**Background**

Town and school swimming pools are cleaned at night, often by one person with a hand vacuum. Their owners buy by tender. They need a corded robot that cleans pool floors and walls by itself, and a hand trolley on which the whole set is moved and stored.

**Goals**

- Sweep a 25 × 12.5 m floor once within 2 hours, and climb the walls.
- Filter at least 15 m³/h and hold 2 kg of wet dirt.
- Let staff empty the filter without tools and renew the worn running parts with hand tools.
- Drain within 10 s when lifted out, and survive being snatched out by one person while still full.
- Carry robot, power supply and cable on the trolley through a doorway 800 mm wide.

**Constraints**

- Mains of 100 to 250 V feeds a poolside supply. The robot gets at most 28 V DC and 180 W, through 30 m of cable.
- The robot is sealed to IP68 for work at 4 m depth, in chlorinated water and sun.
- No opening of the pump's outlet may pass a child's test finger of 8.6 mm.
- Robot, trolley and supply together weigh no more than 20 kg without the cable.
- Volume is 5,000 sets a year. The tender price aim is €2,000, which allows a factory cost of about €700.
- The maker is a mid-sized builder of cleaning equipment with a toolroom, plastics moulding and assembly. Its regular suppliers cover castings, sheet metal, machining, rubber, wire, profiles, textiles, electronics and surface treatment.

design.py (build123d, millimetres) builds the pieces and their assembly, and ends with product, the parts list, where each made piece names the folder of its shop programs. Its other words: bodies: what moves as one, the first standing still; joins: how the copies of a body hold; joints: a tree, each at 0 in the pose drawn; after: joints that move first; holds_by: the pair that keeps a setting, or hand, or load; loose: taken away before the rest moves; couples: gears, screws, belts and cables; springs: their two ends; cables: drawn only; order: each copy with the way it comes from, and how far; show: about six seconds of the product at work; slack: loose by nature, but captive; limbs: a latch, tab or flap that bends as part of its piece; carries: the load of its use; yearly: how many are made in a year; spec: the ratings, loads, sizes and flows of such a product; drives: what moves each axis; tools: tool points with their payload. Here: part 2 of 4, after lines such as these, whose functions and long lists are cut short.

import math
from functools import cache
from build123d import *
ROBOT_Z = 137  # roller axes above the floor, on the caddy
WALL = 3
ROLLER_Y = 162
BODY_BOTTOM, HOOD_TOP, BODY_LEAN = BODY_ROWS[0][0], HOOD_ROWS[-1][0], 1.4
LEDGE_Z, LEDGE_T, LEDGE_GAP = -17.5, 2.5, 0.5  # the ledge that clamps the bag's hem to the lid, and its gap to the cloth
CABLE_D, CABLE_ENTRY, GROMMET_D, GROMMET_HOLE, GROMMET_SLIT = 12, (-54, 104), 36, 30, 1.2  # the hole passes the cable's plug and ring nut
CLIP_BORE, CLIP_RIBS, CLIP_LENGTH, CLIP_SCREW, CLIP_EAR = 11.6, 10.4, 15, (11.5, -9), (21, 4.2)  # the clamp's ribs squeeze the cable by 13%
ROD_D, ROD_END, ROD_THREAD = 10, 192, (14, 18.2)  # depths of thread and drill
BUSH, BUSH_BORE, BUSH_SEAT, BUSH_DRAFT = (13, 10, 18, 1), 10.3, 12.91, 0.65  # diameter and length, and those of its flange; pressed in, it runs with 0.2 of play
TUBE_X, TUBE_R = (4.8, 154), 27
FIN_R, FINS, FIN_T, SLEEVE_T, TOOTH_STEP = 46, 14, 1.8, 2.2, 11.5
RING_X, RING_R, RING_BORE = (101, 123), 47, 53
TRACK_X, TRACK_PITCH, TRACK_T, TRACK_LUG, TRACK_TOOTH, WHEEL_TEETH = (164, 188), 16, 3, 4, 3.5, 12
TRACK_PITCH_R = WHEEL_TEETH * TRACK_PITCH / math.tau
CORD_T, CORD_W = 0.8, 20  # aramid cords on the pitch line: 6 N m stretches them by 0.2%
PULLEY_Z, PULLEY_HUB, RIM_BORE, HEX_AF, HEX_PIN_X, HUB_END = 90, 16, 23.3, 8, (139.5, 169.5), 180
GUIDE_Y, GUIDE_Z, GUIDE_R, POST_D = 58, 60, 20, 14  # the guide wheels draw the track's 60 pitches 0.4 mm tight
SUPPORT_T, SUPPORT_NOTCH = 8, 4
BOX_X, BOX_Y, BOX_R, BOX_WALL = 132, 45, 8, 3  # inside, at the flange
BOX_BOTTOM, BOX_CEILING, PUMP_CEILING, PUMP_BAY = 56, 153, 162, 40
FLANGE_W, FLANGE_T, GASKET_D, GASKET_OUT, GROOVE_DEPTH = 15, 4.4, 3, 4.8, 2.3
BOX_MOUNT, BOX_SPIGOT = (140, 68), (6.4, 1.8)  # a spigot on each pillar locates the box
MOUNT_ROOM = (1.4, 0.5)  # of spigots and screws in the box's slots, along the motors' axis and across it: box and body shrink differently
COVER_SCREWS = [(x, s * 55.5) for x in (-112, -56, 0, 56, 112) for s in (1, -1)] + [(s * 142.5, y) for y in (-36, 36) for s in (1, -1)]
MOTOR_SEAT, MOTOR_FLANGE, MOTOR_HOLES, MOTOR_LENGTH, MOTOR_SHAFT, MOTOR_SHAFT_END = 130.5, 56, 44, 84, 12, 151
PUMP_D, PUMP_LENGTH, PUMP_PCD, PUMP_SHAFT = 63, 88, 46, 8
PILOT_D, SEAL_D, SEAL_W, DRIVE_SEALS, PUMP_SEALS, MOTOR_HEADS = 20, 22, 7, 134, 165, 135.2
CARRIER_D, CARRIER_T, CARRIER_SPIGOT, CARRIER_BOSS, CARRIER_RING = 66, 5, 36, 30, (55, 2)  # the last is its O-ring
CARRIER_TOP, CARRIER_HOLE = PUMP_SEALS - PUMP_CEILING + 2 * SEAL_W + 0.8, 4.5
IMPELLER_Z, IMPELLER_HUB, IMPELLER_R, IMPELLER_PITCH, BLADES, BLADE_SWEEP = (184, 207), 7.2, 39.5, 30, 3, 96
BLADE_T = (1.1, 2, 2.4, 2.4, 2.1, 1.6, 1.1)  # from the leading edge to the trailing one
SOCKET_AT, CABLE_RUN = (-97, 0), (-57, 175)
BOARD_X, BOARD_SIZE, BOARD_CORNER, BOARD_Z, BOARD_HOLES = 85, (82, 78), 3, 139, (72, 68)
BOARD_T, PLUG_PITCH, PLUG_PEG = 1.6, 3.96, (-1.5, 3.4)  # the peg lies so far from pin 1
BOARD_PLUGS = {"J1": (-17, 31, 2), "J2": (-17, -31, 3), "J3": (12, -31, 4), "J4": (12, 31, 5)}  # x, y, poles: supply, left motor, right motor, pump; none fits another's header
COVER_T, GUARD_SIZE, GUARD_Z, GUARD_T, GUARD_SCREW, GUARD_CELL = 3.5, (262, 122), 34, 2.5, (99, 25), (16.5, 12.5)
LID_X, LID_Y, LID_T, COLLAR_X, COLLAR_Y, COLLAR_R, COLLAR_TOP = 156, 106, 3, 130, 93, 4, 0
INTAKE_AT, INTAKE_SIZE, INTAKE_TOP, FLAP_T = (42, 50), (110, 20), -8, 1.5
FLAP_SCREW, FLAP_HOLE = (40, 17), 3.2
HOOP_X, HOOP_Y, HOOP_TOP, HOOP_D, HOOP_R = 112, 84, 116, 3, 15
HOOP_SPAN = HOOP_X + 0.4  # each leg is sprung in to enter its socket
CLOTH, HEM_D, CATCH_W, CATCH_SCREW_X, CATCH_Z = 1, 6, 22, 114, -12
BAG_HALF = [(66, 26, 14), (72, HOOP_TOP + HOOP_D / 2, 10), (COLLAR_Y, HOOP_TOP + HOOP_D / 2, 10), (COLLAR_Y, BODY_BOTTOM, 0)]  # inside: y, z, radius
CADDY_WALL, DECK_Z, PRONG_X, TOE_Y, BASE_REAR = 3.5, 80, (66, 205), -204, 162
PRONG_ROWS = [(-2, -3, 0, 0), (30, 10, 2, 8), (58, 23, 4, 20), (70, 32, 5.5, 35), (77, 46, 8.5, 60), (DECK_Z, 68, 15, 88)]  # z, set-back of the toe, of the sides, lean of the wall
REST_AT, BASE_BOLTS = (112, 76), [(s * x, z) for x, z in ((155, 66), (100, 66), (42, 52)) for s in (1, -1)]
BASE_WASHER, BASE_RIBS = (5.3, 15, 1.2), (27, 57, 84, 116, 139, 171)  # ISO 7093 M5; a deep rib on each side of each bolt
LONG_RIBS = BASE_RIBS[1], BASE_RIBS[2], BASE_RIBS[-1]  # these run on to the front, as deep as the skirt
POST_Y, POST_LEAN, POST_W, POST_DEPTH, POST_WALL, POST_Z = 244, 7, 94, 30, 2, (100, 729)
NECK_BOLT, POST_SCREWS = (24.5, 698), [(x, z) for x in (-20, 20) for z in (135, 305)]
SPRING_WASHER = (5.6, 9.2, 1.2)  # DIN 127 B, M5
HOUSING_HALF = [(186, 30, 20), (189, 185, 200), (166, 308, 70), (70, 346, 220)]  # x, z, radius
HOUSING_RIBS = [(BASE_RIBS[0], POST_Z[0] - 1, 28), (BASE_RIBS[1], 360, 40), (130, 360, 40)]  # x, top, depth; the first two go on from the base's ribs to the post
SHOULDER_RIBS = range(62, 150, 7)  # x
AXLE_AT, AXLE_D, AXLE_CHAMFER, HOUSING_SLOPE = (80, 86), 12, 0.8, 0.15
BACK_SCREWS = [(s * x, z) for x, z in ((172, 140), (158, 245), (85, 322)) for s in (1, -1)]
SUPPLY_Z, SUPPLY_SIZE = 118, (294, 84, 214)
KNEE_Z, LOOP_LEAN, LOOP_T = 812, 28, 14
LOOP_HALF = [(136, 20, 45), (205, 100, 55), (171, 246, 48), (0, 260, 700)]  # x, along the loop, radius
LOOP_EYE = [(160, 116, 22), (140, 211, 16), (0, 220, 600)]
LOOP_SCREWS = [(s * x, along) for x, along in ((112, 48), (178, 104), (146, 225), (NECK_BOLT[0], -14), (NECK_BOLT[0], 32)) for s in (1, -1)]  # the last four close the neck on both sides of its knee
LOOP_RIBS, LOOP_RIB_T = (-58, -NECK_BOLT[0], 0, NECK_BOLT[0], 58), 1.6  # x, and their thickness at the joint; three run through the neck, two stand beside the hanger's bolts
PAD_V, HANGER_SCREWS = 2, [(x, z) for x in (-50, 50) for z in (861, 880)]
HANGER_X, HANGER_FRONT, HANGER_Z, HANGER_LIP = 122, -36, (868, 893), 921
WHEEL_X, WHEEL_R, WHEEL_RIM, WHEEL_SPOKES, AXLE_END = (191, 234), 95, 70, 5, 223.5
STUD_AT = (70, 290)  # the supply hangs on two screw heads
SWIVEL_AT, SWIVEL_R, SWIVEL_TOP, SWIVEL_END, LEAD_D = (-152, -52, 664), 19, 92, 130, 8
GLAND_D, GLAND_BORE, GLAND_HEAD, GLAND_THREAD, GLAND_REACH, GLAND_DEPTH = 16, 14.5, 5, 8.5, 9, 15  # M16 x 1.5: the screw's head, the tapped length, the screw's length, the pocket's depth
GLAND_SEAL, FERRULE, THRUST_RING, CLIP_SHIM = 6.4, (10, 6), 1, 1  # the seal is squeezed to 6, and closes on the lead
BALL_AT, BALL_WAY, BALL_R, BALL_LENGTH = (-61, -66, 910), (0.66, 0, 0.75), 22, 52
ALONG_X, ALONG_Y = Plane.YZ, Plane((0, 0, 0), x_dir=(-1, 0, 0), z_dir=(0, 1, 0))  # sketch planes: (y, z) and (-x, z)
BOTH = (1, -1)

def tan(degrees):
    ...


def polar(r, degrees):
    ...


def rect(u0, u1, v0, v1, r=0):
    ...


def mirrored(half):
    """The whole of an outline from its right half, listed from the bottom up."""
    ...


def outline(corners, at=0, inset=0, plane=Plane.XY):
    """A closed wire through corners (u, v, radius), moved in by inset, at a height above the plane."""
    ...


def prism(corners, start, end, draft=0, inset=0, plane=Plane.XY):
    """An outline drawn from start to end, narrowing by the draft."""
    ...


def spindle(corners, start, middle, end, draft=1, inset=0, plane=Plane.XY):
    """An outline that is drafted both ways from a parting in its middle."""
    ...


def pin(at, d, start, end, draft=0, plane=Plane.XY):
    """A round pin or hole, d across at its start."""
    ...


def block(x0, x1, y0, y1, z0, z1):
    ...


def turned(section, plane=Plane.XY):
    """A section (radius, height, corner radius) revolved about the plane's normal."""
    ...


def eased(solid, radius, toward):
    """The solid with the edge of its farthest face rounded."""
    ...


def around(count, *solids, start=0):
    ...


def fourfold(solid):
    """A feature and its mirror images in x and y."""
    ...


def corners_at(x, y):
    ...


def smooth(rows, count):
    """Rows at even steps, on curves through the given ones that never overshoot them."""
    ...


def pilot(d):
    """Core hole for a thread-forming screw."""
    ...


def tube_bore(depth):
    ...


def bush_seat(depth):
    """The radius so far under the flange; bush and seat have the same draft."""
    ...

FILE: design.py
def make_bush():
    """Its flange lies on z = 0."""
    (d, length, flange, high), bore, taper = BUSH, BUSH_BORE / 2, tan(BUSH_DRAFT)
    with BuildPart() as bush:
        add(turned([(bore + length * taper, high - length), (d / 2 - 0.5, high - length), (d / 2 - (length - high - 0.8) * taper, high - length + 0.8), (d / 2, 0), (flange / 2, 0), (flange / 2, high, 0.2),
                    (bore + 0.3, high), (bore, high - 0.3)]))
    return bush.part


def tube_section():
    """The bore of what is stretched over the tube: 2% under its size."""
    with BuildSketch() as section:
        Circle(TUBE_R - 0.6)
        Rectangle(2 * TUBE_R + 2.4, 3)
    return section.sketch


def brush_mat(length):
    """A sleeve with long fins, and a row of short slanted teeth between each two."""
    root, count = TUBE_R + SLEEVE_T, int(length // TOOTH_STEP)
    fin = Solid.extrude(Face(outline([(root - 1, -FIN_T / 2), (FIN_R, -FIN_T / 2 + 0.3), (FIN_R, FIN_T / 2 - 0.3), (root - 1, FIN_T / 2)])), (0, 0, length))
    tooth = prism(rect(-3.9, 3.9, -0.8, 0.8), root - 1, FIN_R - 2, 0.8, plane=ALONG_X)
    teeth = [tooth.rotate(Axis.X, 38 * (-1) ** k).translate((0, 0, length / 2 + (k - (count - 1) / 2) * TOOTH_STEP)) for k in range(count)]
    with BuildPart() as mat:
        Cylinder(root, length, align=(Align.CENTER, Align.CENTER, Align.MIN))
        add(around(FINS, fin) + around(FINS, *teeth, start=180 / FINS))
        extrude(tube_section(), amount=length, mode=Mode.SUBTRACT)
    return mat.part


def make_long_mat():
    return brush_mat(RING_X[0] - TUBE_X[0] - 3)


def make_short_mat():
    return brush_mat(TUBE_X[1] - RING_X[1] - 1)


def make_foam_ring():
    """Sliced from an open-cell sleeve, so it has no skin; it stretches over the tube and its keys."""
    return washer(RING_BORE, 2 * RING_R, RING_X[1] - RING_X[0])


def toothed_rim(start, end, *bores):
    """The rim that the track runs on, with a groove for each of its teeth and a hollow between each two."""
    r = TRACK_PITCH_R - TRACK_T / 2 - 0.05
    groove = prism([(r - TRACK_TOOTH - 0.2, -2.1, 0.6), (r + 1, -4, 0), (r + 1, 4, 0), (r - TRACK_TOOTH - 0.2, 2.1, 0.6)], start, end + 1, -0.7)
    hollow = prism([(RIM_BORE - 1, -2.6, 0), (r - 2.6, -1.9, 0.6), (r - 2.6, 1.9, 0.6), (RIM_BORE - 1, 2.6, 0)], start + 2.6, end + 1, -0.7)
    return pin((0, 0), 2 * r, start, end, 0.7) - [*bores, *around(WHEEL_TEETH, groove), *around(WHEEL_TEETH, hollow, start=180 / WHEEL_TEETH)]


def rim_bore(floor):
    return turned([(0, floor), (RIM_BORE, floor, 1), (RIM_BORE + 0.4, TRACK_X[1] + 1), (0, TRACK_X[1] + 1)])


def make_end_wheel():
    (_, seat), (start, end), spigot = TUBE_X, TRACK_X, tube_bore(11) + 0.02
    with BuildPart() as wheel:
        add(turned([(0, seat), (33.5, seat), (33.3, start - 0.5, 1), (0, start - 0.5)]))
        add(turned([(spigot - 2.4, seat - 12), (spigot - 0.6, seat - 12), (spigot, seat - 11), (tube_bore(0) + 0.02, seat), (spigot - 2.6, seat)]))
        add([turned([(TUBE_R - 0.7, seat - 1), (31, seat - 1), (30.8, start - 2.5), (TUBE_R - 0.5, start - 2.5)]), rim_bore(seat + 2.6)], mode=Mode.SUBTRACT)
        add(pin((0, 0), 18.6, seat, HUB_END, 0.7))
        add(around(6, prism(rect(7, RIM_BORE + 1, -1, 1), seat + 2, HUB_END - 2, 0.7)))
        add(around(2, prism(rect(-3, 3, spigot - 1, TUBE_R - 0.8), seat, seat - 7.5, 1)))  # dogs
        bore = turned([(0, seat - 1), (5.9, seat - 1), (6.15, HUB_END - 9.2), (bush_seat(9.2), HUB_END - 9.2), (bush_seat(1.4), HUB_END - 1.4), (BUSH_SEAT / 2 + 0.25, HUB_END), (0, HUB_END)])
        add([bore] + around(6, pin((17, 0), 8, seat - 1, seat + 4, -1), start=30), mode=Mode.SUBTRACT)  # the tube floods through the six
        add(toothed_rim(start - 0.5, end, rim_bore(seat + 2.6)))
    return wheel.part


def make_pulley():
    (start, end), hub = TRACK_X, PULLEY_HUB / 2
    with BuildPart() as pulley:
        add(turned([(0, 154), (hub - 0.7, 154), (hub - 0.1, 154.6), (hub, start - 0.2), (11, start - 0.2), (11, start + 2), (hub, start + 2), (hub - 0.3, 190.3), (hub - 0.9, 190.9), (0, 190.9)]))
        add(around(6, prism(rect(7, RIM_BORE + 1, -1, 1), start + 2, 181, 0.7), start=30))
        hexagon, seat = [polar((HEX_AF + 0.2) / math.sqrt(3), 60 * k) for k in range(6)], HEX_PIN_X[1] - 7.5
        add(toothed_rim(start + 0.3, end, rim_bore(start + 2.9)))
        add([prism(hexagon, seat, 154, -0.55), prism(hexagon, seat, HEX_PIN_X[1] + 0.3), pin((0, 0), 10.4, 192, HEX_PIN_X[1] + 3, 1)], mode=Mode.SUBTRACT)
    return pulley.part


def make_hex_pin():
    length = HEX_PIN_X[1] - HEX_PIN_X[0]
    with BuildPart() as hexagon:
        with BuildSketch():
            RegularPolygon(HEX_AF / 2, 6, major_radius=False)
        extrude(amount=length)
        add(turned([(0, 0), (3.8, 0), (5, 1.2), (5, length - 1.2), (3.8, length), (0, length)]), mode=Mode.INTERSECT)
    return hexagon.part


def make_guide_wheel():
    (start, end), bore = TRACK_X, POST_D / 2
    middle = (start + end) / 2
    with BuildPart() as wheel:
        add(turned([(bore + 0.15, start), (bore + 2.3, start), (bore + 2.5, middle - 1.2), (GUIDE_R - 2.6, middle - 1.2), (GUIDE_R - 2.4, start), (GUIDE_R - 0.15, start), (GUIDE_R, middle),
                    (GUIDE_R - 0.15, end), (GUIDE_R - 2.4, end), (GUIDE_R - 2.6, middle + 1.2), (bore + 2.5, middle + 1.2), (bore + 2.3, end), (bore + 0.15, end), (bore, middle)]))
    return wheel.part


@cache
def track_runs():
    """The pitch line as (start, centre, signed radius, first heading, length of the arc, length of the straight after it) for each wheel, and its whole length."""
    guide = -(GUIDE_R + TRACK_LUG + TRACK_T / 2)
    wheels = [(Vector(y, z), r) for y, z, r in ((ROLLER_Y, 0, TRACK_PITCH_R), (GUIDE_Y, GUIDE_Z, guide), (0, PULLEY_Z, TRACK_PITCH_R), (-GUIDE_Y, GUIDE_Z, guide), (-ROLLER_Y, 0, TRACK_PITCH_R))]
    headings = [math.atan2((b - a).Y, (b - a).X) - math.asin((q - r) / (b - a).length) for (a, r), (b, q) in zip(wheels, wheels[1:] + wheels[:1])]
    runs, s = [], 0
    for k, (centre, r) in enumerate(wheels):
        arc = abs(r) * ((headings[k] - headings[k - 1]) * math.copysign(1, r) % math.tau)
        there, q = wheels[(k + 1) % len(wheels)]
        straight = math.sqrt((there - centre).length ** 2 - (q - r) ** 2)
        runs.append((s, centre, r, headings[k - 1], arc, straight))
        s += arc + straight
    return runs, s


def on_track(s, out=0):
    """The point that lies s along the pitch line and so far outside it."""
    runs, length = track_runs()
    start, centre, r, heading, arc, _ = next(run for run in reversed(runs) if run[0] <= s % length + 1e-9)
    s = s % length - start
    heading += min(s, arc) / r
    way = Vector(math.cos(heading), math.sin(heading))
    return centre + Vector(way.Y, -way.X) * (r + out) + way * max(s - arc, 0)


def track_pitch():
    length = track_runs()[1]
    return length / round(length / TRACK_PITCH)


def tooth_angle(wheel):
    """Where a tooth of the track lies on that wheel, in degrees from +y toward +z."""
    start, centre, _, _, arc, _ = track_runs()[0][wheel]
    way = on_track(round((start + arc / 2) / track_pitch()) * track_pitch()) - centre
    return math.degrees(math.atan2(way.Y, way.X))


def track_band(thickness):
    with BuildSketch() as band:
        for out, mode in ((thickness / 2, Mode.ADD), (-thickness / 2, Mode.SUBTRACT)):
            with BuildLine():
                for start, _, _, _, arc, straight in track_runs()[0]:
                    ThreePointArc(*[on_track(start + arc * f, out) for f in (0, 0.5, 1)])
                    Line(on_track(start + arc, out), on_track(start + arc + straight, out))
            make_face(mode=mode)
    return band.sketch


def make_track_cord():
    """The cords lie side by side and are drawn as one band."""
    with BuildPart() as cord:
        with BuildSketch(Plane.XY.offset((TRACK_X[1] - TRACK_X[0] - CORD_W) / 2)):
            add(track_band(CORD_T))
        extrude(amount=CORD_W, dir=(0, 0, 1))
    return cord.part


@cache
def track_blank():
    """Between each two teeth a rib of the mould, on which the cords are wound, leaves a notch."""
    length, pitch, half = track_runs()[1], track_pitch(), TRACK_T / 2
    teeth = ((-3, -half + 0.5), (-1.6, -half - TRACK_TOOTH), (1.6, -half - TRACK_TOOTH), (3, -half + 0.5))
    lugs = ((-2.4, half - 0.5), (2.4, half - 0.5), (1.4, half + TRACK_LUG - 0.05), (-1.4, half + TRACK_LUG - 0.05))
    notches = [(pitch / 2 + ds, out) for ds, out in ((-0.5, -half - 0.3), (0.5, -half - 0.3), (0.5, 0.1 - CORD_T / 2), (-0.5, 0.1 - CORD_T / 2))]
    with BuildPart() as track:
        with BuildSketch():
            add(track_band(TRACK_T))
            for shape, mode in ((teeth, Mode.ADD), (lugs, Mode.ADD), (notches, Mode.SUBTRACT)):
                add([Face(Wire.make_polygon([on_track(k * pitch + ds, out) for ds, out in reversed(shape)])) for k in range(round(length / pitch))], mode=mode)
        extrude(amount=TRACK_X[1] - TRACK_X[0], dir=(0, 0, 1))
    return track.part


def make_track():
    with BuildPart() as track:
        add(track_blank())
        add(make_track_cord(), mode=Mode.SUBTRACT)
    return track.part


def make_centre_support():
    """In (y, z): an eye on the rod and a fork that straddles the body's wall above its notch."""
    inside, outside, half, eye = 103.4, 109.6, SUPPORT_T / 2, ROD_D / 2 + 3
    shape = [(100.6, BODY_BOTTOM, 1), (120, BODY_BOTTOM, 8), (ROLLER_Y + eye, -0.73 * eye, 7.8), (ROLLER_Y + eye, 0.73 * eye, 7.8), (120, 22, 4), (outside + 0.8, 22, 0.5), (outside - 1, SUPPORT_NOTCH),
             (inside + 0.6, SUPPORT_NOTCH), (inside + 0.9, 16, 0.5), (101.4, 16, 1)]
    with BuildPart() as support:
        add(spindle(shape, -half, 0, half))
        pocket = [(103.4, -19.2, 1), (119.5, -19.2, 5), (ROLLER_Y, -6, 0), (ROLLER_Y, 6, 0), (119.5, 19.2, 2), (113, 19.2, 1), (111.2, 1.4, 1), (103.8, 1.4, 1)]
        add([(prism(pocket, s * 1.2, s * (half + 1), -1) - pin((ROLLER_Y, 0), 2 * eye - 0.6, 0, s * (half + 1), 1)).solid() for s in BOTH], mode=Mode.SUBTRACT)
        with Locations((ROLLER_Y, 0)):
            Cylinder(ROD_D / 2 + 0.1, 2 * SUPPORT_T, mode=Mode.SUBTRACT)
    return support.part


# ---------------------------------------------------------------- motor unit
def box_outline(out):
    return rect(-BOX_X - out, BOX_X + out, -BOX_Y - out, BOX_Y + out, BOX_R + out)


@cache
def box_skin(wall=0):
    out, low = BOX_WALL - wall, BOX_BOTTOM - bool(wall)
    with BuildPart() as skin:
        add(prism(box_outline(out), low, PUMP_CEILING + out, 0.6))
        step = [(PUMP_BAY + out, PUMP_CEILING + 9), (PUMP_BAY + out + 3, BOX_CEILING + out, 2), (160, BOX_CEILING + out), (160, PUMP_CEILING + 9)]
        add(around(2, prism(step, -70, 70, plane=Plane.XZ)), mode=Mode.SUBTRACT)
    return skin.part


def motor_screws():
    return [(y, PULLEY_Z + z) for y, z in corners_at(MOTOR_HOLES / 2, MOTOR_HOLES / 2)]


def pump_screws():
    return [polar(PUMP_PCD / 2, 45 + 90 * k) for k in range(4)]


def board_screws():
    return [(BOARD_X + x, y) for x, y in corners_at(BOARD_HOLES[0] / 2, BOARD_HOLES[1] / 2)]


def seal_bore(start, plane=Plane.XY):
    """The motor's pilot, then a seat for two lip seals with a lead-in."""
    r, end = SEAL_D / 2, start + 2 * SEAL_W + 0.8
    return turned([(0, start - 6), (PILOT_D / 2 + 0.05, start - 6), (PILOT_D / 2 + 0.05, start), (r - 0.14, start), (r, end - 0.8), (r + 0.3, end), (0, end)], plane)


def box_end_holes():
    return [seal_bore(DRIVE_SEALS, ALONG_X).translate((0, 0, PULLEY_Z))] + [pin(at, 4.4, MOTOR_SEAT - 2, 140, plane=ALONG_X) for at in motor_screws()]


def mount_slots(d, depth, draft=0):
    """One in each of the box's four ears, from below, for a spigot or screw d across."""
    with BuildPart() as slots:
        with BuildSketch(Plane.XY.offset(BOX_BOTTOM)), Locations(corners_at(*BOX_MOUNT)):
            SlotOverall(d + MOUNT_ROOM[0], d + MOUNT_ROOM[1])
        extrude(amount=depth, taper=draft)
    return list(slots.solids())


def spigot_seats():
    d, high = BOX_SPIGOT
    return mount_slots(d, high + 0.2, 1)


def make_motor_box():
    top, (mx, my) = BOX_BOTTOM + FLANGE_T, BOX_MOUNT
    with BuildPart() as box:
        add(box_skin())
        add(prism(box_outline(FLANGE_W), BOX_BOTTOM, top, 2))
        add(fourfold(prism([(mx - 11, BOX_Y + 10), (mx + 4, BOX_Y + 4), (mx + 6.5, my + 6.5, 6), (mx - 6, my + 6.5, 6)], BOX_BOTTOM, top, 2)))
        add([pin(at, 7.4, top - 1, BOX_BOTTOM + 14, 1) for at in COVER_SCREWS])
        add([prism(rect(x - 1.3, x + 1.3, math.copysign(BOX_Y + 1, y), math.copysign(BOX_Y + 8.2, y)), top - 1, BOX_CEILING - 12 if abs(x) < 100 else PULLEY_Z, 0.55) for x, y in COVER_SCREWS if abs(x) < BOX_X])
        add(around(2, pin((0, PULLEY_Z), SEAL_D + 7, BOX_X, DRIVE_SEALS + 2 * SEAL_W + 0.8, 1.5, ALONG_X), *[pin(at, 11, BOX_X, MOTOR_HEADS, 3, ALONG_X) for at in motor_screws()]))
        inside = [pin(at, 6.4, BOARD_Z, BOX_CEILING + 1, -1) for at in board_screws()]
        levels = ((PULLEY_Z - MOTOR_FLANGE / 2, MOTOR_SEAT, 2.8), (PULLEY_Z + MOTOR_FLANGE / 2, MOTOR_SEAT, 3.5), (BOX_CEILING + 1, MOTOR_SEAT - 0.4, 4))  # the motors' seats: z, face, half width
        inside += fourfold(Solid.make_loft([outline(rect(face, BOX_X + 2, MOTOR_HOLES / 2 - half, MOTOR_HOLES / 2 + half), z) for z, face, half in levels], ruled=True))
        add(box_skin(BOX_WALL) - inside, mode=Mode.SUBTRACT)
        with BuildSketch(Plane.XY.offset(BOX_BOTTOM)):
            add(Face(outline(box_outline(GASKET_OUT + 1.9))))
            add(Face(outline(box_outline(GASKET_OUT - 1.9))), mode=Mode.SUBTRACT)
        extrude(amount=GROOVE_DEPTH, mode=Mode.SUBTRACT)
        with BuildSketch(Plane.XY.offset(PUMP_CEILING + BOX_WALL)):
            Circle(sum(CARRIER_RING) / 2 + 1.35)
            Circle(sum(CARRIER_RING) / 2 - 1.35, mode=Mode.SUBTRACT)
        extrude(amount=-0.75 * CARRIER_RING[1], mode=Mode.SUBTRACT)
        add(around(2, *box_end_holes()) + [pin((0, 0), CARRIER_SPIGOT + 0.2, PUMP_CEILING, PUMP_CEILING + BOX_WALL)], mode=Mode.SUBTRACT)
        holes = [pin(at, pilot(3.5), BOX_BOTTOM, BOX_BOTTOM + 12, 0.6) for at in COVER_SCREWS] + mount_slots(4.2, FLANGE_T)
        holes += [pin(at, 4.4, PUMP_CEILING, PUMP_CEILING + BOX_WALL) for at in pump_screws()] + [pin(at, pilot(2.9), BOARD_Z, BOX_CEILING - 1, 0.6) for at in board_screws()]
        holes += [pin(SOCKET_AT, 20.2, BOX_CEILING, BOX_CEILING + BOX_WALL)] + spigot_seats()
        add(holes, mode=Mode.SUBTRACT)
    return box.part


def make_seal_carrier():
    """On the pump motor's face at z = 0, with heat paste: it holds the two lip seals, and takes the motor's heat through the box's roof to the water under the impeller."""
    seat, flange = PUMP_SEALS - PUMP_CEILING, BOX_WALL + CARRIER_T
    top, r, spigot, boss = CARRIER_TOP, SEAL_D / 2, CARRIER_SPIGOT / 2, CARRIER_BOSS / 2
    with BuildPart() as carrier:
        add(turned([(PILOT_D / 2 + 0.025, 0), (spigot - 0.5, 0), (spigot, 0.5), (spigot, BOX_WALL), (CARRIER_D / 2, BOX_WALL), (CARRIER_D / 2, flange), (boss, flange), (boss, top - 0.5), (boss - 0.5, top),
                    (r + 0.3, top), (r, top - 0.8), (r, seat), (PILOT_D / 2 + 0.025, seat)]))
        with Locations(Pos(0, 0, flange)), Locations(pump_screws()):
            Hole(CARRIER_HOLE / 2)
    return carrier.part


def make_box_cover():
    low = BOX_BOTTOM - COVER_T
    with BuildPart() as cover:
        add(prism(box_outline(FLANGE_W - 0.5), BOX_BOTTOM, low, 2))
        add(prism(box_outline(-0.4), BOX_BOTTOM, BOX_BOTTOM + 2.5, 3) - prism(box_outline(-2.6), BOX_BOTTOM, BOX_BOTTOM + 2.5, -3))  # locating lip
        add([prism(rect(x - 1.2, x + 1.2, -BOX_Y, BOX_Y), low + 1, low - 8, 1) for x in (-84, -28, 28, 84)] + [prism(rect(8 - BOX_X, BOX_X - 8, -1.2, 1.2), low + 1, low - 7, 1)])
        add([pin(at, 7.8, low + 1, GUARD_Z + GUARD_T, 1) for at in corners_at(*GUARD_SCREW)])
        add([pin(at, pilot(3.5), GUARD_Z, low) for at in corners_at(*GUARD_SCREW)] + [pin(at, 3.9, low, BOX_BOTTOM) for at in COVER_SCREWS], mode=Mode.SUBTRACT)
    return cover.part


def make_gasket():
    """A round cord, drawn unsqueezed, at the middle of its groove's depth."""
    path = outline(box_outline(GASKET_OUT), GROOVE_DEPTH / 2)
    with BuildPart() as gasket:
        with BuildSketch(Plane((0, -BOX_Y - GASKET_OUT, GROOVE_DEPTH / 2), z_dir=(1, 0, 0))):
            Circle(GASKET_D / 2)
        sweep(path=path)
    return gasket.part


def make_guard():
    x, y, w, h = GUARD_SIZE[0] / 2, GUARD_SIZE[1] / 2, GUARD_CELL[0] / 2 - 2, GUARD_CELL[1] / 2 - 2
    cells = [(p.position.X, p.position.Y) for p in GridLocations(*GUARD_CELL, 15, 9)]
    holes = [outline(rect(u - w, u + w, v - h, v + h)) for u, v in cells if abs(abs(u) - GUARD_SCREW[0]) > 11 or abs(abs(v) - GUARD_SCREW[1]) > 9]
    holes += [Wire.make_circle(1.95, Plane((*at, 0))) for at in corners_at(*GUARD_SCREW)]
    with BuildPart() as guard:
        with BuildSketch(Plane.XY.offset(GUARD_Z)):
            add(Face(outline(rect(-x, x, -y, y, 8), inset=GUARD_T - 0.6), holes))
        extrude(amount=GUARD_T)
        add(prism(rect(-x, x, -y, y, 8), GUARD_Z + 14, GUARD_Z, 2) - prism(rect(-x, x, -y, y, 8), GUARD_Z + 15, GUARD_Z - 1, 2, GUARD_T))
    return guard.part


def blade(inner, outer, depth=0):
    """A left-handed screw surface between two radii: a foil that thins toward both edges, or all that lies down to a depth under its middle."""
    sections = []
    for k, thick in enumerate(BLADE_T):
        angle = BLADE_SWEEP * k / (len(BLADE_T) - 1)
        z = IMPELLER_Z[0] + 6 + IMPELLER_PITCH * angle / 360
        sections.append(outline(rect(inner, outer, *((z - depth, z) if depth else (z - thick / 2, z + thick / 2))), plane=Plane.XZ).rotate(Axis.Z, -angle))
    return Solid.make_loft(sections)


def make_impeller():
    low, high = IMPELLER_Z
    r, flat = PUMP_SHAFT / 2 + 0.03, PUMP_SHAFT / 2 - 0.97
    with BuildPart() as impeller:
        add(turned([(0, low), (IMPELLER_HUB, low), (IMPELLER_HUB - 0.3, high - 3), (5, high), (0, high)]))
        under = blade(IMPELLER_HUB - 2.5, IMPELLER_HUB + 2, 25) & pin((0, 0), 2 * IMPELLER_HUB + 0.2, low, high, -0.7)  # under a blade the hub's draft runs the other way
        add(around(BLADES, under.solid()))
        add(around(BLADES, blade(IMPELLER_HUB - 1.5, IMPELLER_R)))
        add(pin((0, 0), 2 * r, high - 3, low, -0.55) - prism(rect(flat, 9, -9, 9), high, low, 0.55), mode=Mode.SUBTRACT)
        add(pin((0, 0), 4.4, high - 4, high), mode=Mode.SUBTRACT)
    return impeller.part


def first_pin(plug):
    x, y, poles = BOARD_PLUGS[plug]
    return x - (poles - 1) * PLUG_PITCH / 2, y


def make_board():
    with BuildPart() as board:
        with BuildSketch():
            RectangleRounded(*BOARD_SIZE, BOARD_CORNER)
            with GridLocations(*BOARD_HOLES, 2, 2):
                Circle(1.6, mode=Mode.SUBTRACT)
            for plug, (x, y, poles) in BOARD_PLUGS.items():
                with Locations((x, y)), GridLocations(PLUG_PITCH, 0, poles, 1):
                    Circle(0.85, mode=Mode.SUBTRACT)
                with Locations(first_pin(plug)), Locations(PLUG_PEG):
                    Circle(0.725, mode=Mode.SUBTRACT)
        extrude(amount=BOARD_T)
    return board.part


def make_grommet():
    """Along z from the side plate's face. It is slit behind the cable."""
    r, hole = GROMMET_D / 2, GROMMET_HOLE / 2
    with BuildPart() as grommet:
        add(turned([(CABLE_D / 2, -WALL - 3), (hole, -WALL - 3), (hole + 1.5, -WALL - 1), (hole + 1.5, -WALL), (hole, -WALL), (hole, 0), (r, 0), (r - 0.5, 3.5, 2), (10, 4, 1), (9, 8, 1), (CABLE_D / 2, 8)]))
        add([pin((0, s * 13.6), 3.6, 2, 5) for s in BOTH], mode=Mode.SUBTRACT)
        add(block(0, r, -GROMMET_SLIT / 2, GROMMET_SLIT / 2, -10, 10), mode=Mode.SUBTRACT)
    return grommet.part


def clip_ear_hole(end=0):
    return pin(CLIP_EAR, pilot(3.5), -11, end)


def make_cable_clip():
    """One of two like halves, along z from the inside of the body's wall. Screwed together they squeeze the cable; their flange shuts the hole and hands the cable's pull to the wall"""
    (x, z), (ear_x, ear_y), r, rib = CLIP_SCREW, CLIP_EAR, CLIP_BORE / 2, CLIP_RIBS / 2
    along = Plane((0, 0, 0), x_dir=(1, 0, 0), z_dir=(0, 1, 0))  # sketch plane: (x, -z)
    ribs = [point for at in (-11, -5) for point in ((r, at - 1), (rib, at - 0.3), (rib, at + 0.3), (r, at + 1))]
    with BuildPart() as clip:
        add(prism([(-19, 0, 0), (ear_x + 4.2, 0, 0), (ear_x + 4, 9, 4), (11, 19, 8), (-18.8, 19, 14)], 0, -WALL))
        add(prism(rect(-30, 30, -1, WALL), 0, 25, 0.6, plane=along), mode=Mode.INTERSECT)
        add(prism(rect(ear_x - 4, ear_x + 3.9, 1, 11), 0, ear_y + 3.8, 0.6, plane=along))
        add(turned([(0, -CLIP_LENGTH), (r + 2.6, -CLIP_LENGTH), (r + 2.6, -1), (0, -1)]))
        add(prism(rect(-x - 4, x + 4, 1, CLIP_LENGTH, 1), 0, WALL, plane=along))
        add(pin((-x, -z), 7.6, 1, 10, 1, along))
        add(prism(rect(-30, 30, 0, CLIP_LENGTH), 0, 25, 0.6, plane=along), mode=Mode.INTERSECT)
        add(turned([(0, -CLIP_LENGTH), (r + 0.8, -CLIP_LENGTH), (r, 1.5 - CLIP_LENGTH), *ribs, (r, -1.5), (r + 0.8, 0), (0, 0)]), mode=Mode.SUBTRACT)
        add([pin((-x, -z), pilot(3.5), 0, 10, plane=along), pin((x, -z), 3.9, 0, 10, plane=along), clip_ear_hole()], mode=Mode.SUBTRACT)
    return clip.part


# ---------------------------------------------------------------- bottom lid and filter bag
def intakes():
    return [(s * INTAKE_AT[0], s * INTAKE_AT[1]) for s in BOTH]


def collar_outline(out=0, r=COLLAR_R):
    return rect(-COLLAR_X - out, COLLAR_X + out, -COLLAR_Y - out, COLLAR_Y + out, r)

def make_lid():
    (x, y), (w, d), low = INTAKE_AT, INTAKE_SIZE, BODY_BOTTOM - LID_T
    slot = rect(x - w / 2, x + w / 2, y - d / 2, y + d / 2, 3)
    with BuildPart() as lid:
        add(prism(rect(-LID_X, LID_X, -LID_Y, LID_Y, 12), BODY_BOTTOM, low, 5))
        add(prism(collar_outline(), BODY_BOTTOM, COLLAR_TOP, 1) - prism(collar_outline(), BODY_BOTTOM, COLLAR_TOP, -0.5, 2.4))
        add(around(2, prism(slot, BODY_BOTTOM, INTAKE_TOP, 1, -2.2), prism(rect(-COLLAR_X + 1, COLLAR_X - 1, 17, 18.8), BODY_BOTTOM, BODY_BOTTOM + 8, 1)))
        add(around(2, *[pin((x + u, y + FLAP_SCREW[1]), 6.4, BODY_BOTTOM, INTAKE_TOP, 1) for u in (-FLAP_SCREW[0], FLAP_SCREW[0])], pin((CATCH_SCREW_X, 0), 7.6, BODY_BOTTOM, BODY_BOTTOM + 10, 1)))
        add([pin(at, 7.4, BODY_BOTTOM, BODY_BOTTOM + 16, 1) for at in corners_at(HOOP_X, HOOP_Y)])
        add(around(2, prism(slot, INTAKE_TOP, low, -1), prism(rect(140, 160, -CATCH_W / 2 - 0.3, CATCH_W / 2 + 0.3), low, BODY_BOTTOM), pin((CATCH_SCREW_X, 0), pilot(3.5), low, BODY_BOTTOM + 8.5),
                   *[pin((x + u, y + FLAP_SCREW[1]), pilot(2.9), BODY_BOTTOM + 2, INTAKE_TOP) for u in (-FLAP_SCREW[0], FLAP_SCREW[0])]), mode=Mode.SUBTRACT)
        add([pin(at, HOOP_D + 0.1, BODY_BOTTOM, BODY_BOTTOM + 16) for at in corners_at(HOOP_X, HOOP_Y)], mode=Mode.SUBTRACT)
        add([pin(at, 9, low, low + 0.6, 20) for at in corners_at(HOOP_X, HOOP_Y)], mode=Mode.SUBTRACT)  # dimples against sink under the hoops' sockets
    return lid.part


def flap_outline():
    (w, d), hinge = INTAKE_SIZE, FLAP_SCREW[1]
    return rect(-w / 2 - 4, w / 2 + 4, -d / 2 - 4, hinge + 6, 3)


def make_flap():
    with BuildPart() as flap:
        with BuildSketch():
            add(Face(outline(flap_outline())))
            with Locations([(s * FLAP_SCREW[0], FLAP_SCREW[1]) for s in BOTH]):
                Circle(FLAP_HOLE / 2, mode=Mode.SUBTRACT)
        extrude(amount=FLAP_T)
    return flap.part


def catch_hole():
    return pin((CATCH_SCREW_X, 0), 3.9, BODY_BOTTOM - LID_T - 6, BODY_BOTTOM)


def make_catch():
    """A U-spring with a barb that hooks into the body's window; its tab, pushed inward, frees it. The lid's load passes from two wings straight to the barb."""
    top, low = BODY_BOTTOM - LID_T, BODY_BOTTOM - LID_T - 2.4
    shape = [(CATCH_SCREW_X - 9, low), (144, low, 3), (144, 4, 2.5), (150.8, 4, 2.5), (150.8, low - 3), (152.8, low - 3), (152.8, CATCH_Z + 0.05), (155.2, CATCH_Z + 0.05), (155.2, CATCH_Z + 1),
             (152.8, CATCH_Z + 6.5), (152.8, 6, 4.5), (142, 6, 4.5), (142, top, 1), (CATCH_SCREW_X - 9, top)]
    with BuildPart() as catch:
        add(spindle(shape, -CATCH_W / 2, 0, CATCH_W / 2, 0.5, plane=Plane.XZ))
        add(spindle(rect(148.5, 155.5, top - 3, top), -CATCH_W / 2 - 6, 0, CATCH_W / 2 + 6, 0.5, plane=Plane.XZ))
        add(catch_hole(), mode=Mode.SUBTRACT)
    return catch.part


def make_hoop():
    with BuildPart() as hoop:
        with BuildLine(Plane.XZ):
            FilletPolyline((-HOOP_SPAN, BODY_BOTTOM), (-HOOP_SPAN, HOOP_TOP), (HOOP_SPAN, HOOP_TOP), (HOOP_SPAN, BODY_BOTTOM), radius=HOOP_R)
        with BuildSketch(Plane.XY.offset(BODY_BOTTOM)), Locations((-HOOP_SPAN, 0)):
            Circle(HOOP_D / 2)
        sweep()
    return hoop.part


def bag_profile(out=0):
    """Two humps over the hoops, with a trough under the motor box."""
    *humps, (y, z, _) = BAG_HALF
    return outline(mirrored([(y, z + out, 0)] + humps[::-1]), inset=-out)


def make_bag():
    """One strip of felt that runs over both humps. Along z, which is the robot's x; the two ends are overlocked to its edges."""
    with BuildPart() as bag:
        with BuildSketch():
            add(Face(bag_profile(CLOTH)))
            add(Face(bag_profile()), mode=Mode.SUBTRACT)
        extrude(amount=COLLAR_X + CLOTH, both=True)
    return bag.part


def make_bag_end():
    with BuildPart() as end:
        with BuildSketch():
            add(Face(bag_profile()))
        extrude(amount=CLOTH)
    return end.part


def make_hem():
    """A sponge cord, sewn round the bag's mouth, that draws it on to the collar. The latched lid squeezes it by 25% against the body's ledge, so it seals all round and can't ride up."""
    out, z = CLOTH + HEM_D / 2 - 0.1, (BODY_BOTTOM + LEDGE_Z) / 2
    with BuildPart() as hem:
        with BuildSketch(Plane((0, -COLLAR_Y - out, z), z_dir=(1, 0, 0))):
            Circle(HEM_D / 2)
        sweep(path=outline(collar_outline(out, HEM_D / 2 + 0.5), z))
    return hem.part


# ---------------------------------------------------------------- swivel and ball on the cable
def gland_pocket(mouth, way):
    """From its mouth inward: the tapped length, a smooth bore for the seal and the thrust ring, and a pocket that shuts the lead's ferrule in against pull and push."""
    seat, pocket = GLAND_DEPTH + THRUST_RING, FERRULE[0] / 2 + 0.15
    section = [(GLAND_D / 2, 0), (GLAND_D / 2, GLAND_THREAD), (GLAND_BORE / 2, GLAND_THREAD), (GLAND_BORE / 2 - (seat - GLAND_THREAD) * tan(0.6), seat), (pocket + 0.1, seat), (pocket, seat + FERRULE[1])]
    return [(r, mouth + way * depth) for r, depth in reversed(section)]


def make_swivel_housing():
    """The lead comes in through a gland; its two cores go on to the slip ring."""
    r, top, low, seat = SWIVEL_R, SWIVEL_TOP, GLAND_HEAD, GLAND_HEAD + GLAND_DEPTH + THRUST_RING
    floor = seat + FERRULE[1]
    with BuildPart() as housing:
        add(turned([*gland_pocket(low, 1), (r - 1.2, low, 5), (r, top), (r - 2.8, top), (r - 2.95, top - 10), (r - 4, low + 3, 2), (10.5, low + 3), (10.2, seat + 2.5, 0.5),
                    (7.8, seat + 2.5), (7.6, floor + 2.5, 1), (2.5, floor + 2.5), (2.5, floor)]))
        add(around(4, prism(rect(9.4, r - 2.4, -1.2, 1.2), low + 2, 34, 0.7), prism(rect(10.95, r - 2.4, -0.85, 0.85), 34, 46, 0.6), start=45))  # hold the slip ring
    return housing.part


def make_swivel_cap():
    r, top = SWIVEL_R, SWIVEL_TOP
    with BuildPart() as cap:
        add(turned([(10.53, top - 7), (12.8, top - 7), (12.9, top - 0.5), (14.2, top - 0.5), (14.3, top - 5), (r - 3.2, top - 5), (r - 2.85, top), (r, top), (r - 0.3, top + 3, 1.5), (14, top + 3.4, 1), (13.6, top + 8), (SEAL_D / 2 + 0.03, top + 8),
                    (SEAL_D / 2 - 0.05, top + 0.6), (9, top + 0.6), (9.1, top), (9.2, top - 2), (10.47, top - 2)]))
    return cap.part


def make_swivel_nose():
    """The turning end, with a gland. A pull on the lead goes by its ferrule, a thrust ring and the seal into the gland's screw, and by the clip and its shim into the bearing."""
    top, mouth = SWIVEL_TOP, SWIVEL_END - GLAND_HEAD
    groove, seat = top - 7.05 - CLIP_SHIM, mouth - GLAND_DEPTH - THRUST_RING
    with BuildPart() as nose:
        add(turned([(0, top - 14), (5.4, top - 14), (5.95, top - 13), (5.95, groove - 1.15), (4.5, groove - 1.15), (4.5, groove), (5.95, groove), (6.03, groove + CLIP_SHIM), (6.03, top - 2), (6.13, top + 8.1), (7.3, top + 8.8), (7.45, seat - 2.4),
                    (9.6, seat - 2.4), (9.8, top + 8.8), (12, top + 8.8), (10.8, mouth, 0.8), (0, mouth)]))
        add(turned([(0, top - 14), (2.7, top - 14), (2.5, top - 11.5), (2.5, top - 4), (2.35, top + 7), (2.35, seat - FERRULE[1]), *gland_pocket(mouth, -1), (0, mouth)]), mode=Mode.SUBTRACT)
    return nose.part


def make_ball():
    z = 0.6 * BALL_LENGTH / 2
    r = 0.8 * BALL_R - 0.5
    with BuildPart() as ball:
        with BuildSketch(Plane.XZ):
            Ellipse(BALL_R, BALL_LENGTH / 2)
            split(bisect_by=Plane.YZ.offset(CABLE_D / 2))
        revolve(axis=Axis.Z)
        add(turned([(r - 0.5, z), (r + 2, z), (r + 2, z + 2), (r - 0.6, z + 2)]), mode=Mode.SUBTRACT)  # a seam round its upper end
    return ball.part


# ---------------------------------------------------------------- caddy
POST = Pos(0, POST_Y, 0) * Rot(POST_LEAN, 0, 0)
POST_PLANE = Plane(POST)


def under_base():
    """What lies under the base's skirt: it arches up behind the toes and sinks toward the rear."""
    return prism([(-260, -30), (-260, 0), (-162, 0), (-142, 52, 22), (140, 32), (280, 32), (280, -30)], -260, 260, plane=ALONG_X)


def behind_base(wall=0):
    return block(-260, 260, -wall, 100, -20, 200).moved(POST)


@cache
def base_skin(wall=0):
    (inner, outer), (rest_x, rest_y), low = PRONG_X, REST_AT, -1 - wall
    sections = []
    for z, back, inset, lean in smooth(PRONG_ROWS, 14):
        front, deep = TOE_Y + back + wall * 1.1 * polar(1, lean)[0], wall * polar(1, lean)[0]
        plan = [(inner + 7, front, 5), (outer - 14, front, 5), (outer, front + 20, 14), (outer, BASE_REAR, 16), (inner, BASE_REAR, 16), (inner, front + 20, 14)]
        sections.append(outline([(x, y - (inset + deep) * (y < 0), r + inset) for x, y, r in plan], z - wall * polar(1, lean)[1] - bool(wall) * (z < 0), inset + deep))
    with BuildPart() as skin:
        prong = Solid.make_loft(sections)
        add([prong, prong.mirror(Plane.YZ)])
        add(eased(prism(rect(-100, 100, -128, 150, 16), low, DECK_Z - 8 - wall, 4, wall), 6 - wall, (0, 0, 1)))
        add(eased(prism(rect(-188, 188, 130, 280, 16), low, DECK_Z - 2 - wall, 3, wall), 6 - wall, (0, 0, 1)))
        rest = eased(prism(rect(rest_x - 28, rest_x + 28, rest_y - 26, rest_y + 26, 14), DECK_Z - 9, ROBOT_Z + BODY_BOTTOM - LID_T - wall, 10, wall), 5 - wall, (0, 0, 1))
        add(fourfold(rest))
        shoulder = eased(prism(rect(156, outer - 9, 58, BASE_REAR - 10, 12), DECK_Z - 12, DECK_Z + 14 - wall, 6, wall), 5 - wall, (0, 0, 1))
        add([shoulder, shoulder.mirror(Plane.YZ)])
        add(behind_base(wall), mode=Mode.SUBTRACT)
        toe = prism(rect(inner + 9 - wall, outer - 18 + wall, TOE_Y - 10, TOE_Y + 9 + wall), 3.5 - 2.2 * wall, 60, -1)  # recess for the toe's ribs
        add([toe, toe.mirror(Plane.YZ)], mode=Mode.SUBTRACT)
    return skin.part


def level_holes(places, y, length):
    """Clearance holes for bolts that lean with the post; their cores draw level."""
    return [pin((-p.X, p.Z), 5.9, p.Y - 5, p.Y + length, plane=ALONG_Y) for p in (POST_PLANE.from_local_coords((x, y, z)) for x, z in places)]


def make_base():
    inner, outer = PRONG_X
    with BuildPart() as base:
        add(base_skin())
        ribs = [prism(rect(-210, 210, y - 1.5, y + 1.5), DECK_Z + 14, 56, 0.6) for y in (-112, 0, 122)]
        ribs += [prism(rect(s * x - 1.5, s * x + 1.5, TOE_Y if x in LONG_RIBS else 123, 260), DECK_Z + 14, 36, 0.6) for x in BASE_RIBS for s in BOTH]
        add(base_skin(CADDY_WALL) - ribs, mode=Mode.SUBTRACT)
        step = (outer - inner - 27) / 6
        rib = prism(rect(-1.4, 1.4, TOE_Y - 0.6, TOE_Y + 11.5), 2, 32, 0.7) & prism([(TOE_Y - 1, 2), (TOE_Y - 1, 6), (TOE_Y + 5, 22), (TOE_Y + 12, 27), (TOE_Y + 12, 2)], -5, 5, plane=ALONG_X)
        add([rib.solid().translate((s * (inner + 9 + k * step), 0, 0)) for s in BOTH for k in range(1, 6)])
        drains = [pin((x + p.position.X, y + p.position.Y), 9, DECK_Z + 1, DECK_Z - CADDY_WALL - 1) for x, y in corners_at(128, 24) for p in GridLocations(20, 18, 4, 2)]
        add([under_base()] + drains + level_holes(BASE_BOLTS, -CADDY_WALL / 2, 5), mode=Mode.SUBTRACT)
    return base.part


def post_corners():
    w, d = POST_W / 2, POST_DEPTH / 2
    return mirrored([(w - 14, -d, 4), (w, -3, 4), (w, d - 4, 3), (w - 5, d, 3)])


def make_post():
    with BuildPart() as post:
        with BuildSketch(Plane.XY.offset(POST_Z[0])):
            add(Face(outline(post_corners())))
            add(Face(outline(post_corners(), inset=POST_WALL)), mode=Mode.SUBTRACT)
        extrude(amount=POST_Z[1] - POST_Z[0])
        add([pin((s * NECK_BOLT[0], NECK_BOLT[1]), 5.5, -20, 20, plane=ALONG_Y) for s in BOTH], mode=Mode.SUBTRACT)
        add([pin(at, pilot(4.8), 5, 20, plane=ALONG_Y) for at in POST_SCREWS], mode=Mode.SUBTRACT)
    return post.part


def housing_joint(z):
    """The housing's joint is a plane through the axle that leans forward."""
    return AXLE_AT[0] - (z - AXLE_AT[1]) * HOUSING_SLOPE


def behind_joint(shift=0):
    return prism([(housing_joint(-50) + shift, -50), (300, -50), (300, 420), (housing_joint(420) + shift, 420)], -260, 260, plane=ALONG_X)


def axle_bore():
    return pin(AXLE_AT, AXLE_D + 0.1, -200, 200, plane=ALONG_X)


@cache
def housing_skin(wall=0):
    with BuildPart() as skin:
        add(eased(prism(mirrored(HOUSING_HALF), 95 + wall, wall, 2, wall, ALONG_Y), 10 - wall, (0, -1, 0)))
        add(prism(rect(-POST_W / 2 - 0.6, POST_W / 2 + 0.6, POST_Z[0], 400, 1), POST_DEPTH / 2 + wall, -5, -2, -wall, ALONG_Y), mode=Mode.SUBTRACT)  # channel for the post
    return skin.part


def shoulder_ribs():
    """Fine ribs across the top of the rim, from behind its rounded edge to the joint."""
    proud = prism(mirrored(HOUSING_HALF), 95, 14, 2, -0.9, ALONG_Y) - prism(mirrored(HOUSING_HALF), 96, 13, 2, 1, ALONG_Y)
    ribs = proud & Compound([prism(rect(x - 1.6, x + 1.6, 250, 360), 90, 10, 0.6, plane=ALONG_Y) for x in SHOULDER_RIBS])
    return [rib for one in ribs.solids() for rib in (one, one.mirror(Plane.YZ))]


def make_housing():
    with BuildPart() as housing:
        add(housing_skin())
        bosses = [pin(at, 9.6, housing_joint(at[1]) + 3, 0, -0.5, ALONG_Y) for at in BACK_SCREWS]
        bosses += [prism(rect(s * x - 1.3, s * x + 1.3, 20, top), 0, depth, 0.6, plane=ALONG_Y) for s in BOTH for x, top, depth in HOUSING_RIBS]
        bosses += [prism(rect(x0, x1, z - 1.3, z + 1.3), 0, 26, 0.6, plane=ALONG_Y) for x0, x1, z in ((-195, -BASE_RIBS[1], 56), (BASE_RIBS[1], 195, 56), (-195, 195, 76))]  # beside the base's bolts
        add(housing_skin(CADDY_WALL) - bosses, mode=Mode.SUBTRACT)
        add(shoulder_ribs())
        holes = [pin(at, 4.6, -1, housing_joint(at[1]) - 22, 0.3, ALONG_Y) for at in BACK_SCREWS] + [pin(at, pilot(4.8), housing_joint(at[1]) - 19, 100, plane=ALONG_Y) for at in BACK_SCREWS]
        holes += [pin(at, 5.4, -1, 20, plane=ALONG_Y) for at in BASE_BOLTS + POST_SCREWS]
        add([behind_joint(), axle_bore()] + holes, mode=Mode.SUBTRACT)
    return housing.part


@cache
def back_skin(wall=0):
    """A flat back, and a boxy belly with rounded edges over the axle, on which the supply stands."""
    with BuildPart() as skin:
        add(prism(mirrored(HOUSING_HALF), 10 - wall, 110, 0.6, wall + 0.6, ALONG_Y))
        add(behind_joint(12 - wall), mode=Mode.SUBTRACT)
        add(eased(prism(rect(-160, 160, 36, SUPPLY_Z, 12), 50, 164 - wall, 1, wall, ALONG_Y), 11 - wall, (0, 1, 0)))
    return skin.part


def make_housing_back():
    with BuildPart() as back:
        add(back_skin())
        seats = [pin(at, 14, housing_joint(at[1]) - 4, 120, -1, ALONG_Y) for at in BACK_SCREWS]
        studs = [(s * STUD_AT[0], STUD_AT[1]) for s in BOTH]
        seats += [pin(at, 9.6, housing_joint(at[1]) - 3, 120, -1, ALONG_Y) for at in studs]
        add(back_skin(CADDY_WALL) - seats, mode=Mode.SUBTRACT)
        add([pin(at, pilot(4.8), 0, 120, plane=ALONG_Y) for at in studs], mode=Mode.SUBTRACT)
        add(behind_joint(), mode=Mode.INTERSECT)
        add([axle_bore()] + [pin(at, 9.8, housing_joint(at[1]) + 3.5, 170, -1, ALONG_Y) for at in BACK_SCREWS], mode=Mode.SUBTRACT)
        add([pin(at, 5.4, 0, 120, plane=ALONG_Y) for at in BACK_SCREWS], mode=Mode.SUBTRACT)
    return back.part


def loop_point(x, along):
    """A point of the loop's joint, so far above its knee, as (x, y, z) on the post."""
    y, z = polar(along, 90 - LOOP_LEAN) if along > 0 else (0, along)
    return x, y, KNEE_Z + z


def before_loop_joint():
    _, y, z = loop_point(0, 400)
    return prism([(-100, 600), (0, 600), (0, KNEE_Z), (y, z), (-100, z)], -260, 260, plane=ALONG_X)


def loop_layers(corners, side, wall, sign):
    """The loop's outline or eye, rounded off toward one side."""
    plane = Plane((0, 0, KNEE_Z), x_dir=(1, 0, 0), z_dir=(0, -polar(1, LOOP_LEAN)[0], polar(1, LOOP_LEAN)[1]))
    high = (LOOP_T - wall) / polar(1, LOOP_LEAN)[0]
    levels = [(-0.15, -0.1), (0.25, 0.3), (0.55, 1.1), (0.8, 2.7), (0.95, 5), (1, 7.5)]
    wires = [outline(corners, 0, sign * (inset * (1 - wall / 9) + wall * 1.1), plane).translate((0, side * high * (f + 0.01 * (sign < 0) * (f == 1) - 0.05 * (sign < 0) * (f < 0)), 0)) for f, inset in levels]
    return Solid.make_loft(wires)


@cache
def loop_skin(side, wall=0):
    """The front (-1) or rear (1) half of the loop handle with its neck, reaching a little past the joint."""
    d, w = POST_DEPTH / 2, POST_W / 2
    neck = mirrored([(w + 0.2, -side * 3, 0), (w - 0.3, side * 5, 3), (w - 13, side * d, 4)])
    spigot = mirrored([(w - 5.4, -side * 3, 0), (w - 5.8, side * 4, 3), (w - 15.2, side * (d - POST_WALL - 0.1), 3)])
    with BuildPart() as skin:
        add(loop_layers(mirrored(LOOP_HALF), side, wall, 1))
        add(loop_layers(mirrored(LOOP_EYE), side, wall, -1), mode=Mode.SUBTRACT)
        _, y, z = loop_point(0, 40)
        path = [(0, POST_Z[1] + wall), (0, KNEE_Z), (y, z)]
        add(Solid.make_loft([outline(neck, h, wall).translate((0, v, 0)) for v, h in path], ruled=True))
        add(prism(spigot, POST_Z[1] + 2 * wall + 1, NECK_BOLT[1] - 30 - wall, inset=wall))
        if side < 0:  # a flat seat for the hanger
            add(prism(rect(-100, 100, 848, 902, 8), PAD_V + wall, 55, -2, wall, ALONG_Y))
    return skin.part


def make_hanger():
    with BuildPart() as hanger:
        add(hanger_skin())
        add(hanger_skin(WALL), mode=Mode.SUBTRACT)
        add(under_hanger(), mode=Mode.SUBTRACT)
        add(level_holes(HANGER_SCREWS, PAD_V - WALL / 2, 5), mode=Mode.SUBTRACT)
    return hanger.part


def under_hanger():
    """Below the skirt, which is notched in front and drops to a foot at the rear."""
    low = HANGER_Z[0]
    skirt = prism([(-80, 800), (-80, low), (70, low), (125, low - 26), (200, low - 26), (200, 800)], -200, 200, plane=ALONG_X)
    notch = prism(mirrored([(76, low - 5, 0), (70, low + 12, 4)]), -80, HANGER_FRONT + 14, plane=ALONG_Y)
    return skirt + notch


@cache
def hanger_skin(wall=0):
    low, top = HANGER_Z
    plan = rect(-HANGER_X - 3, HANGER_X + 3, HANGER_FRONT - 3, 230, 24)
    saddle = [(-80, HANGER_LIP, 0), (HANGER_FRONT + 34, HANGER_LIP, 12), (HANGER_FRONT + 50, top, 8), (260, top, 0), (260, 1000, 0), (-80, 1000, 0)]  # behind the lip, where the cable lies
    with BuildPart() as skin:
        add(prism(plan, low - 30 - wall, HANGER_LIP + 9, 5, wall))
        add(prism(saddle, -150, 150, inset=-wall, plane=ALONG_X), mode=Mode.SUBTRACT)
        fillet([e for e in skin.edges() if e.bounding_box().min.Z > top - wall - 0.1 and e.bounding_box().min.Y < 150 and (abs(e.center().X) > 1 or e.center().Y < HANGER_FRONT + 12)], 4 - wall)
        add(prism(rect(-72, 72, 26, 108, 12), low - 40, top + 5, -3, -wall), mode=Mode.SUBTRACT)
        add(block(-200, 200, PAD_V - wall, 200, 750, 1000).moved(POST), mode=Mode.SUBTRACT)
    return skin.part


def wheel_windows():
    return [(30, -7, 4), (61, -22, 6), (61, 22, 6), (30, 7, 4)]


def make_wheel():
    (start, end), bore = WHEEL_X, AXLE_D / 2 + 0.1
    face = end - 6
    with BuildPart() as wheel:
        add(turned([(bore, start + 12), (bore + 0.2, start - 3.8), (bore + 3, start - 3.8), (bore + 3.4, face - 13), (17.5, face - 13), (17.8, face - 3), (WHEEL_RIM - 3.6, face - 3), (WHEEL_RIM - 3, start + 2), (WHEEL_RIM, start + 2),
                    (WHEEL_RIM + 0.4, end - 3), (WHEEL_RIM + 1.6, end - 3), (WHEEL_RIM + 1.5, end, 1), (WHEEL_RIM - 3, end), (WHEEL_RIM - 5, face), (26, face), (24, face + 2), (14.8, face + 2), (14.5, face - 10), (bore + 0.2, face - 10)]))
        add(around(WHEEL_SPOKES, prism(wheel_windows(), face - 1, face - 18, 3, -2.9)))
        add(around(WHEEL_SPOKES, prism(wheel_windows(), face + 1, face - 19, 3)), mode=Mode.SUBTRACT)
    return wheel.part


def make_tyre():
    """Its bore is 2% under the rim."""
    start, end = WHEEL_X
    with BuildPart() as tyre:
        add(turned([(WHEEL_RIM - 1.5, start + 2), (WHEEL_RIM + 4, start + 1), (WHEEL_RIM + 5, end - 9, 2), (WHEEL_R - 9, end - 9, 3), (WHEEL_R - 8, start), (WHEEL_R - 0.5, start, 2), (WHEEL_R, (start + end) / 2, 200),
                    (WHEEL_R - 0.5, end, 4), (WHEEL_RIM + 1.7, end), (WHEEL_RIM + 1.7, end - 3), (WHEEL_RIM - 1.1, end - 3)]))
        add(around(15, prism(rect(WHEEL_RIM + 3, WHEEL_R - 6, -1.8, 1.8), end - 7, start + 3, 0.5)))  # ribs in the hollow
    return tyre.part


def make_axle():
    with BuildPart() as axle:
        Cylinder(AXLE_D / 2, 2 * AXLE_END)
        chamfer(axle.edges().filter_by(GeomType.CIRCLE), AXLE_CHAMFER)
    return axle.part


def loop_rib(x, side):
    """From the spigot's end, round the knee, to the loop's eye; it meets its fellow in the joint"""
    tip, depth = LOOP_RIB_T / 2, 60
    root = tip + depth * tan(0.6)
    section = [(x - tip, -side), (x + tip, -side), (x + root, side * depth), (x - root, side * depth)]
    path = [loop_point(0, along) for along in (NECK_BOLT[1] - 40 - KNEE_Z, 0, LOOP_EYE[0][1] + 10)]
    return Solid.make_loft([outline(section, z).translate((0, y, 0)) for _, y, z in path], ruled=True)


def loop_half(side):
    bolts = [(s * NECK_BOLT[0], NECK_BOLT[1]) for s in BOTH]
    screws = [((-x, z), y) for x, y, z in (loop_point(*at) for at in LOOP_SCREWS)]
    with BuildPart() as half:
        add(loop_skin(side))
        bosses = [pin(at, 10.5, -side, side * 20, -1, ALONG_Y) for at in bolts]
        bosses += [pin(at, 9 if side < 0 else 12.6, y - side * 6, y + side * 30, -1, ALONG_Y) for at, y in screws]
        add(loop_skin(side, WALL) - bosses - [loop_rib(x, side) for x in LOOP_RIBS], mode=Mode.SUBTRACT)
        add(before_loop_joint(), mode=Mode.INTERSECT if side < 0 else Mode.SUBTRACT)
        holes = [pin(at, 5.5, -20, 20, plane=ALONG_Y) for at in bolts]
        if side < 0:
            holes += [pin(at, pilot(4.2), y + 6, y - 12.5, plane=ALONG_Y) for at, y in screws] + [pin(at, 5.4, PAD_V - 1, PAD_V + 5, plane=ALONG_Y) for at in HANGER_SCREWS]
        else:
            holes += [pin(at, 4.6, y - 6, y + 6, plane=ALONG_Y) for at, y in screws] + [pin(at, 8.6, y + 5, y + 30, -1, ALONG_Y) for at, y in screws]
        add(holes, mode=Mode.SUBTRACT)
    return half.part


def make_loop_front():
    return loop_half(-1)


def make_loop_rear():
    return loop_half(1)


# ---------------------------------------------------------------- bought parts
def screw(section, top, d):
    with BuildPart() as body:
        add(turned(section))
        add([block(-u * d, u * d, -v * d, v * d, top + 0.1, top - 0.45 * d) for u, v in ((0.5, 0.1), (0.1, 0.5))], mode=Mode.SUBTRACT)
    return body.part


@cache
def make_tapping_screw(d, length):
    head, high = 0.95 * d, 0.83 * d
    return screw([(0, -length), (0.1 * d, -length), (d / 2, 0.8 * d - length), (d / 2, 0), (head, 0), (head, 0.45 * d), (0.62 * d, high), (0, high)], high, d)


@cache
def make_pan_screw(d, length):
    head, high = {4: (4, 3.1), 5: (4.75, 3.7)}[d]
    return screw([(0, -length), (0.38 * d, -length), (d / 2, 0.12 * d - length), (d / 2, 0), (head, 0), (head, 0.45 * high), (0.6 * head, high), (0, high)], high, d)


def make_countersunk_screw():
    with BuildPart() as body:
        add(turned([(0, -16), (2, -16), (2.5, -15.5), (2.5, -3.1), (5.6, 0), (0, 0)]))
        with BuildSketch():
            RegularPolygon(1.5, 6, major_radius=False)
        extrude(amount=-2.2, mode=Mode.SUBTRACT)
    return body.part


def nut(across, high, d, dome=0):
    with BuildPart() as body:
        with BuildSketch():
            RegularPolygon(across / 2, 6, major_radius=False)
        extrude(amount=high)
        if dome:
            add(turned([(0, high), (3.8, high), (3.8, dome, 3.6), (0, dome)]))
        add(pin((0, 0), d, 0, high + 2 * bool(dome)), mode=Mode.SUBTRACT)
    return body.part


def washer(bore, d, high):
    with BuildPart() as body:
        with BuildSketch():
            Circle(d / 2)
            Circle(bore / 2, mode=Mode.SUBTRACT)
        extrude(amount=high)
    return body.part


def make_lock_nut(d):
    across, body, high = {4: (7, 3.8, 5), 5: (8, 4.7, 6.2)}[d]
    with BuildPart() as lock:
        add(nut(across, body, d))
        add(turned([(d / 2, body), (0.47 * across, body), (0.47 * across, high - 0.6), (0.4 * across, high), (d / 2, high)]))
    return lock.part


def make_spring_washer():
    """Pressed flat."""
    _, d, high = SPRING_WASHER
    with BuildPart() as ring:
        add(washer(*SPRING_WASHER))
        with Locations(Location((d / 2, 0, high / 2), (30, 0, 0))):
            Box(d / 2, 0.3, 4 * high, mode=Mode.SUBTRACT)
    return ring.part


def make_lip_seal(d):
    """The wet side is at z = SEAL_W; the lip is drawn as it is before the shaft spreads it."""
    r, out = d / 2, SEAL_D / 2
    with BuildPart() as seal:
        add(turned([(out - 0.4, 0), (out, 0.7), (out, SEAL_W), (out - 1.3, SEAL_W), (out - 1.4, 2), (r + 2.2, 2), (r + 2.4, 6.6), (r + 1.5, 6.6), (r - 0.25, 5), (r + 1.4, 2), (r + 1.5, 0)]))
    return seal.part
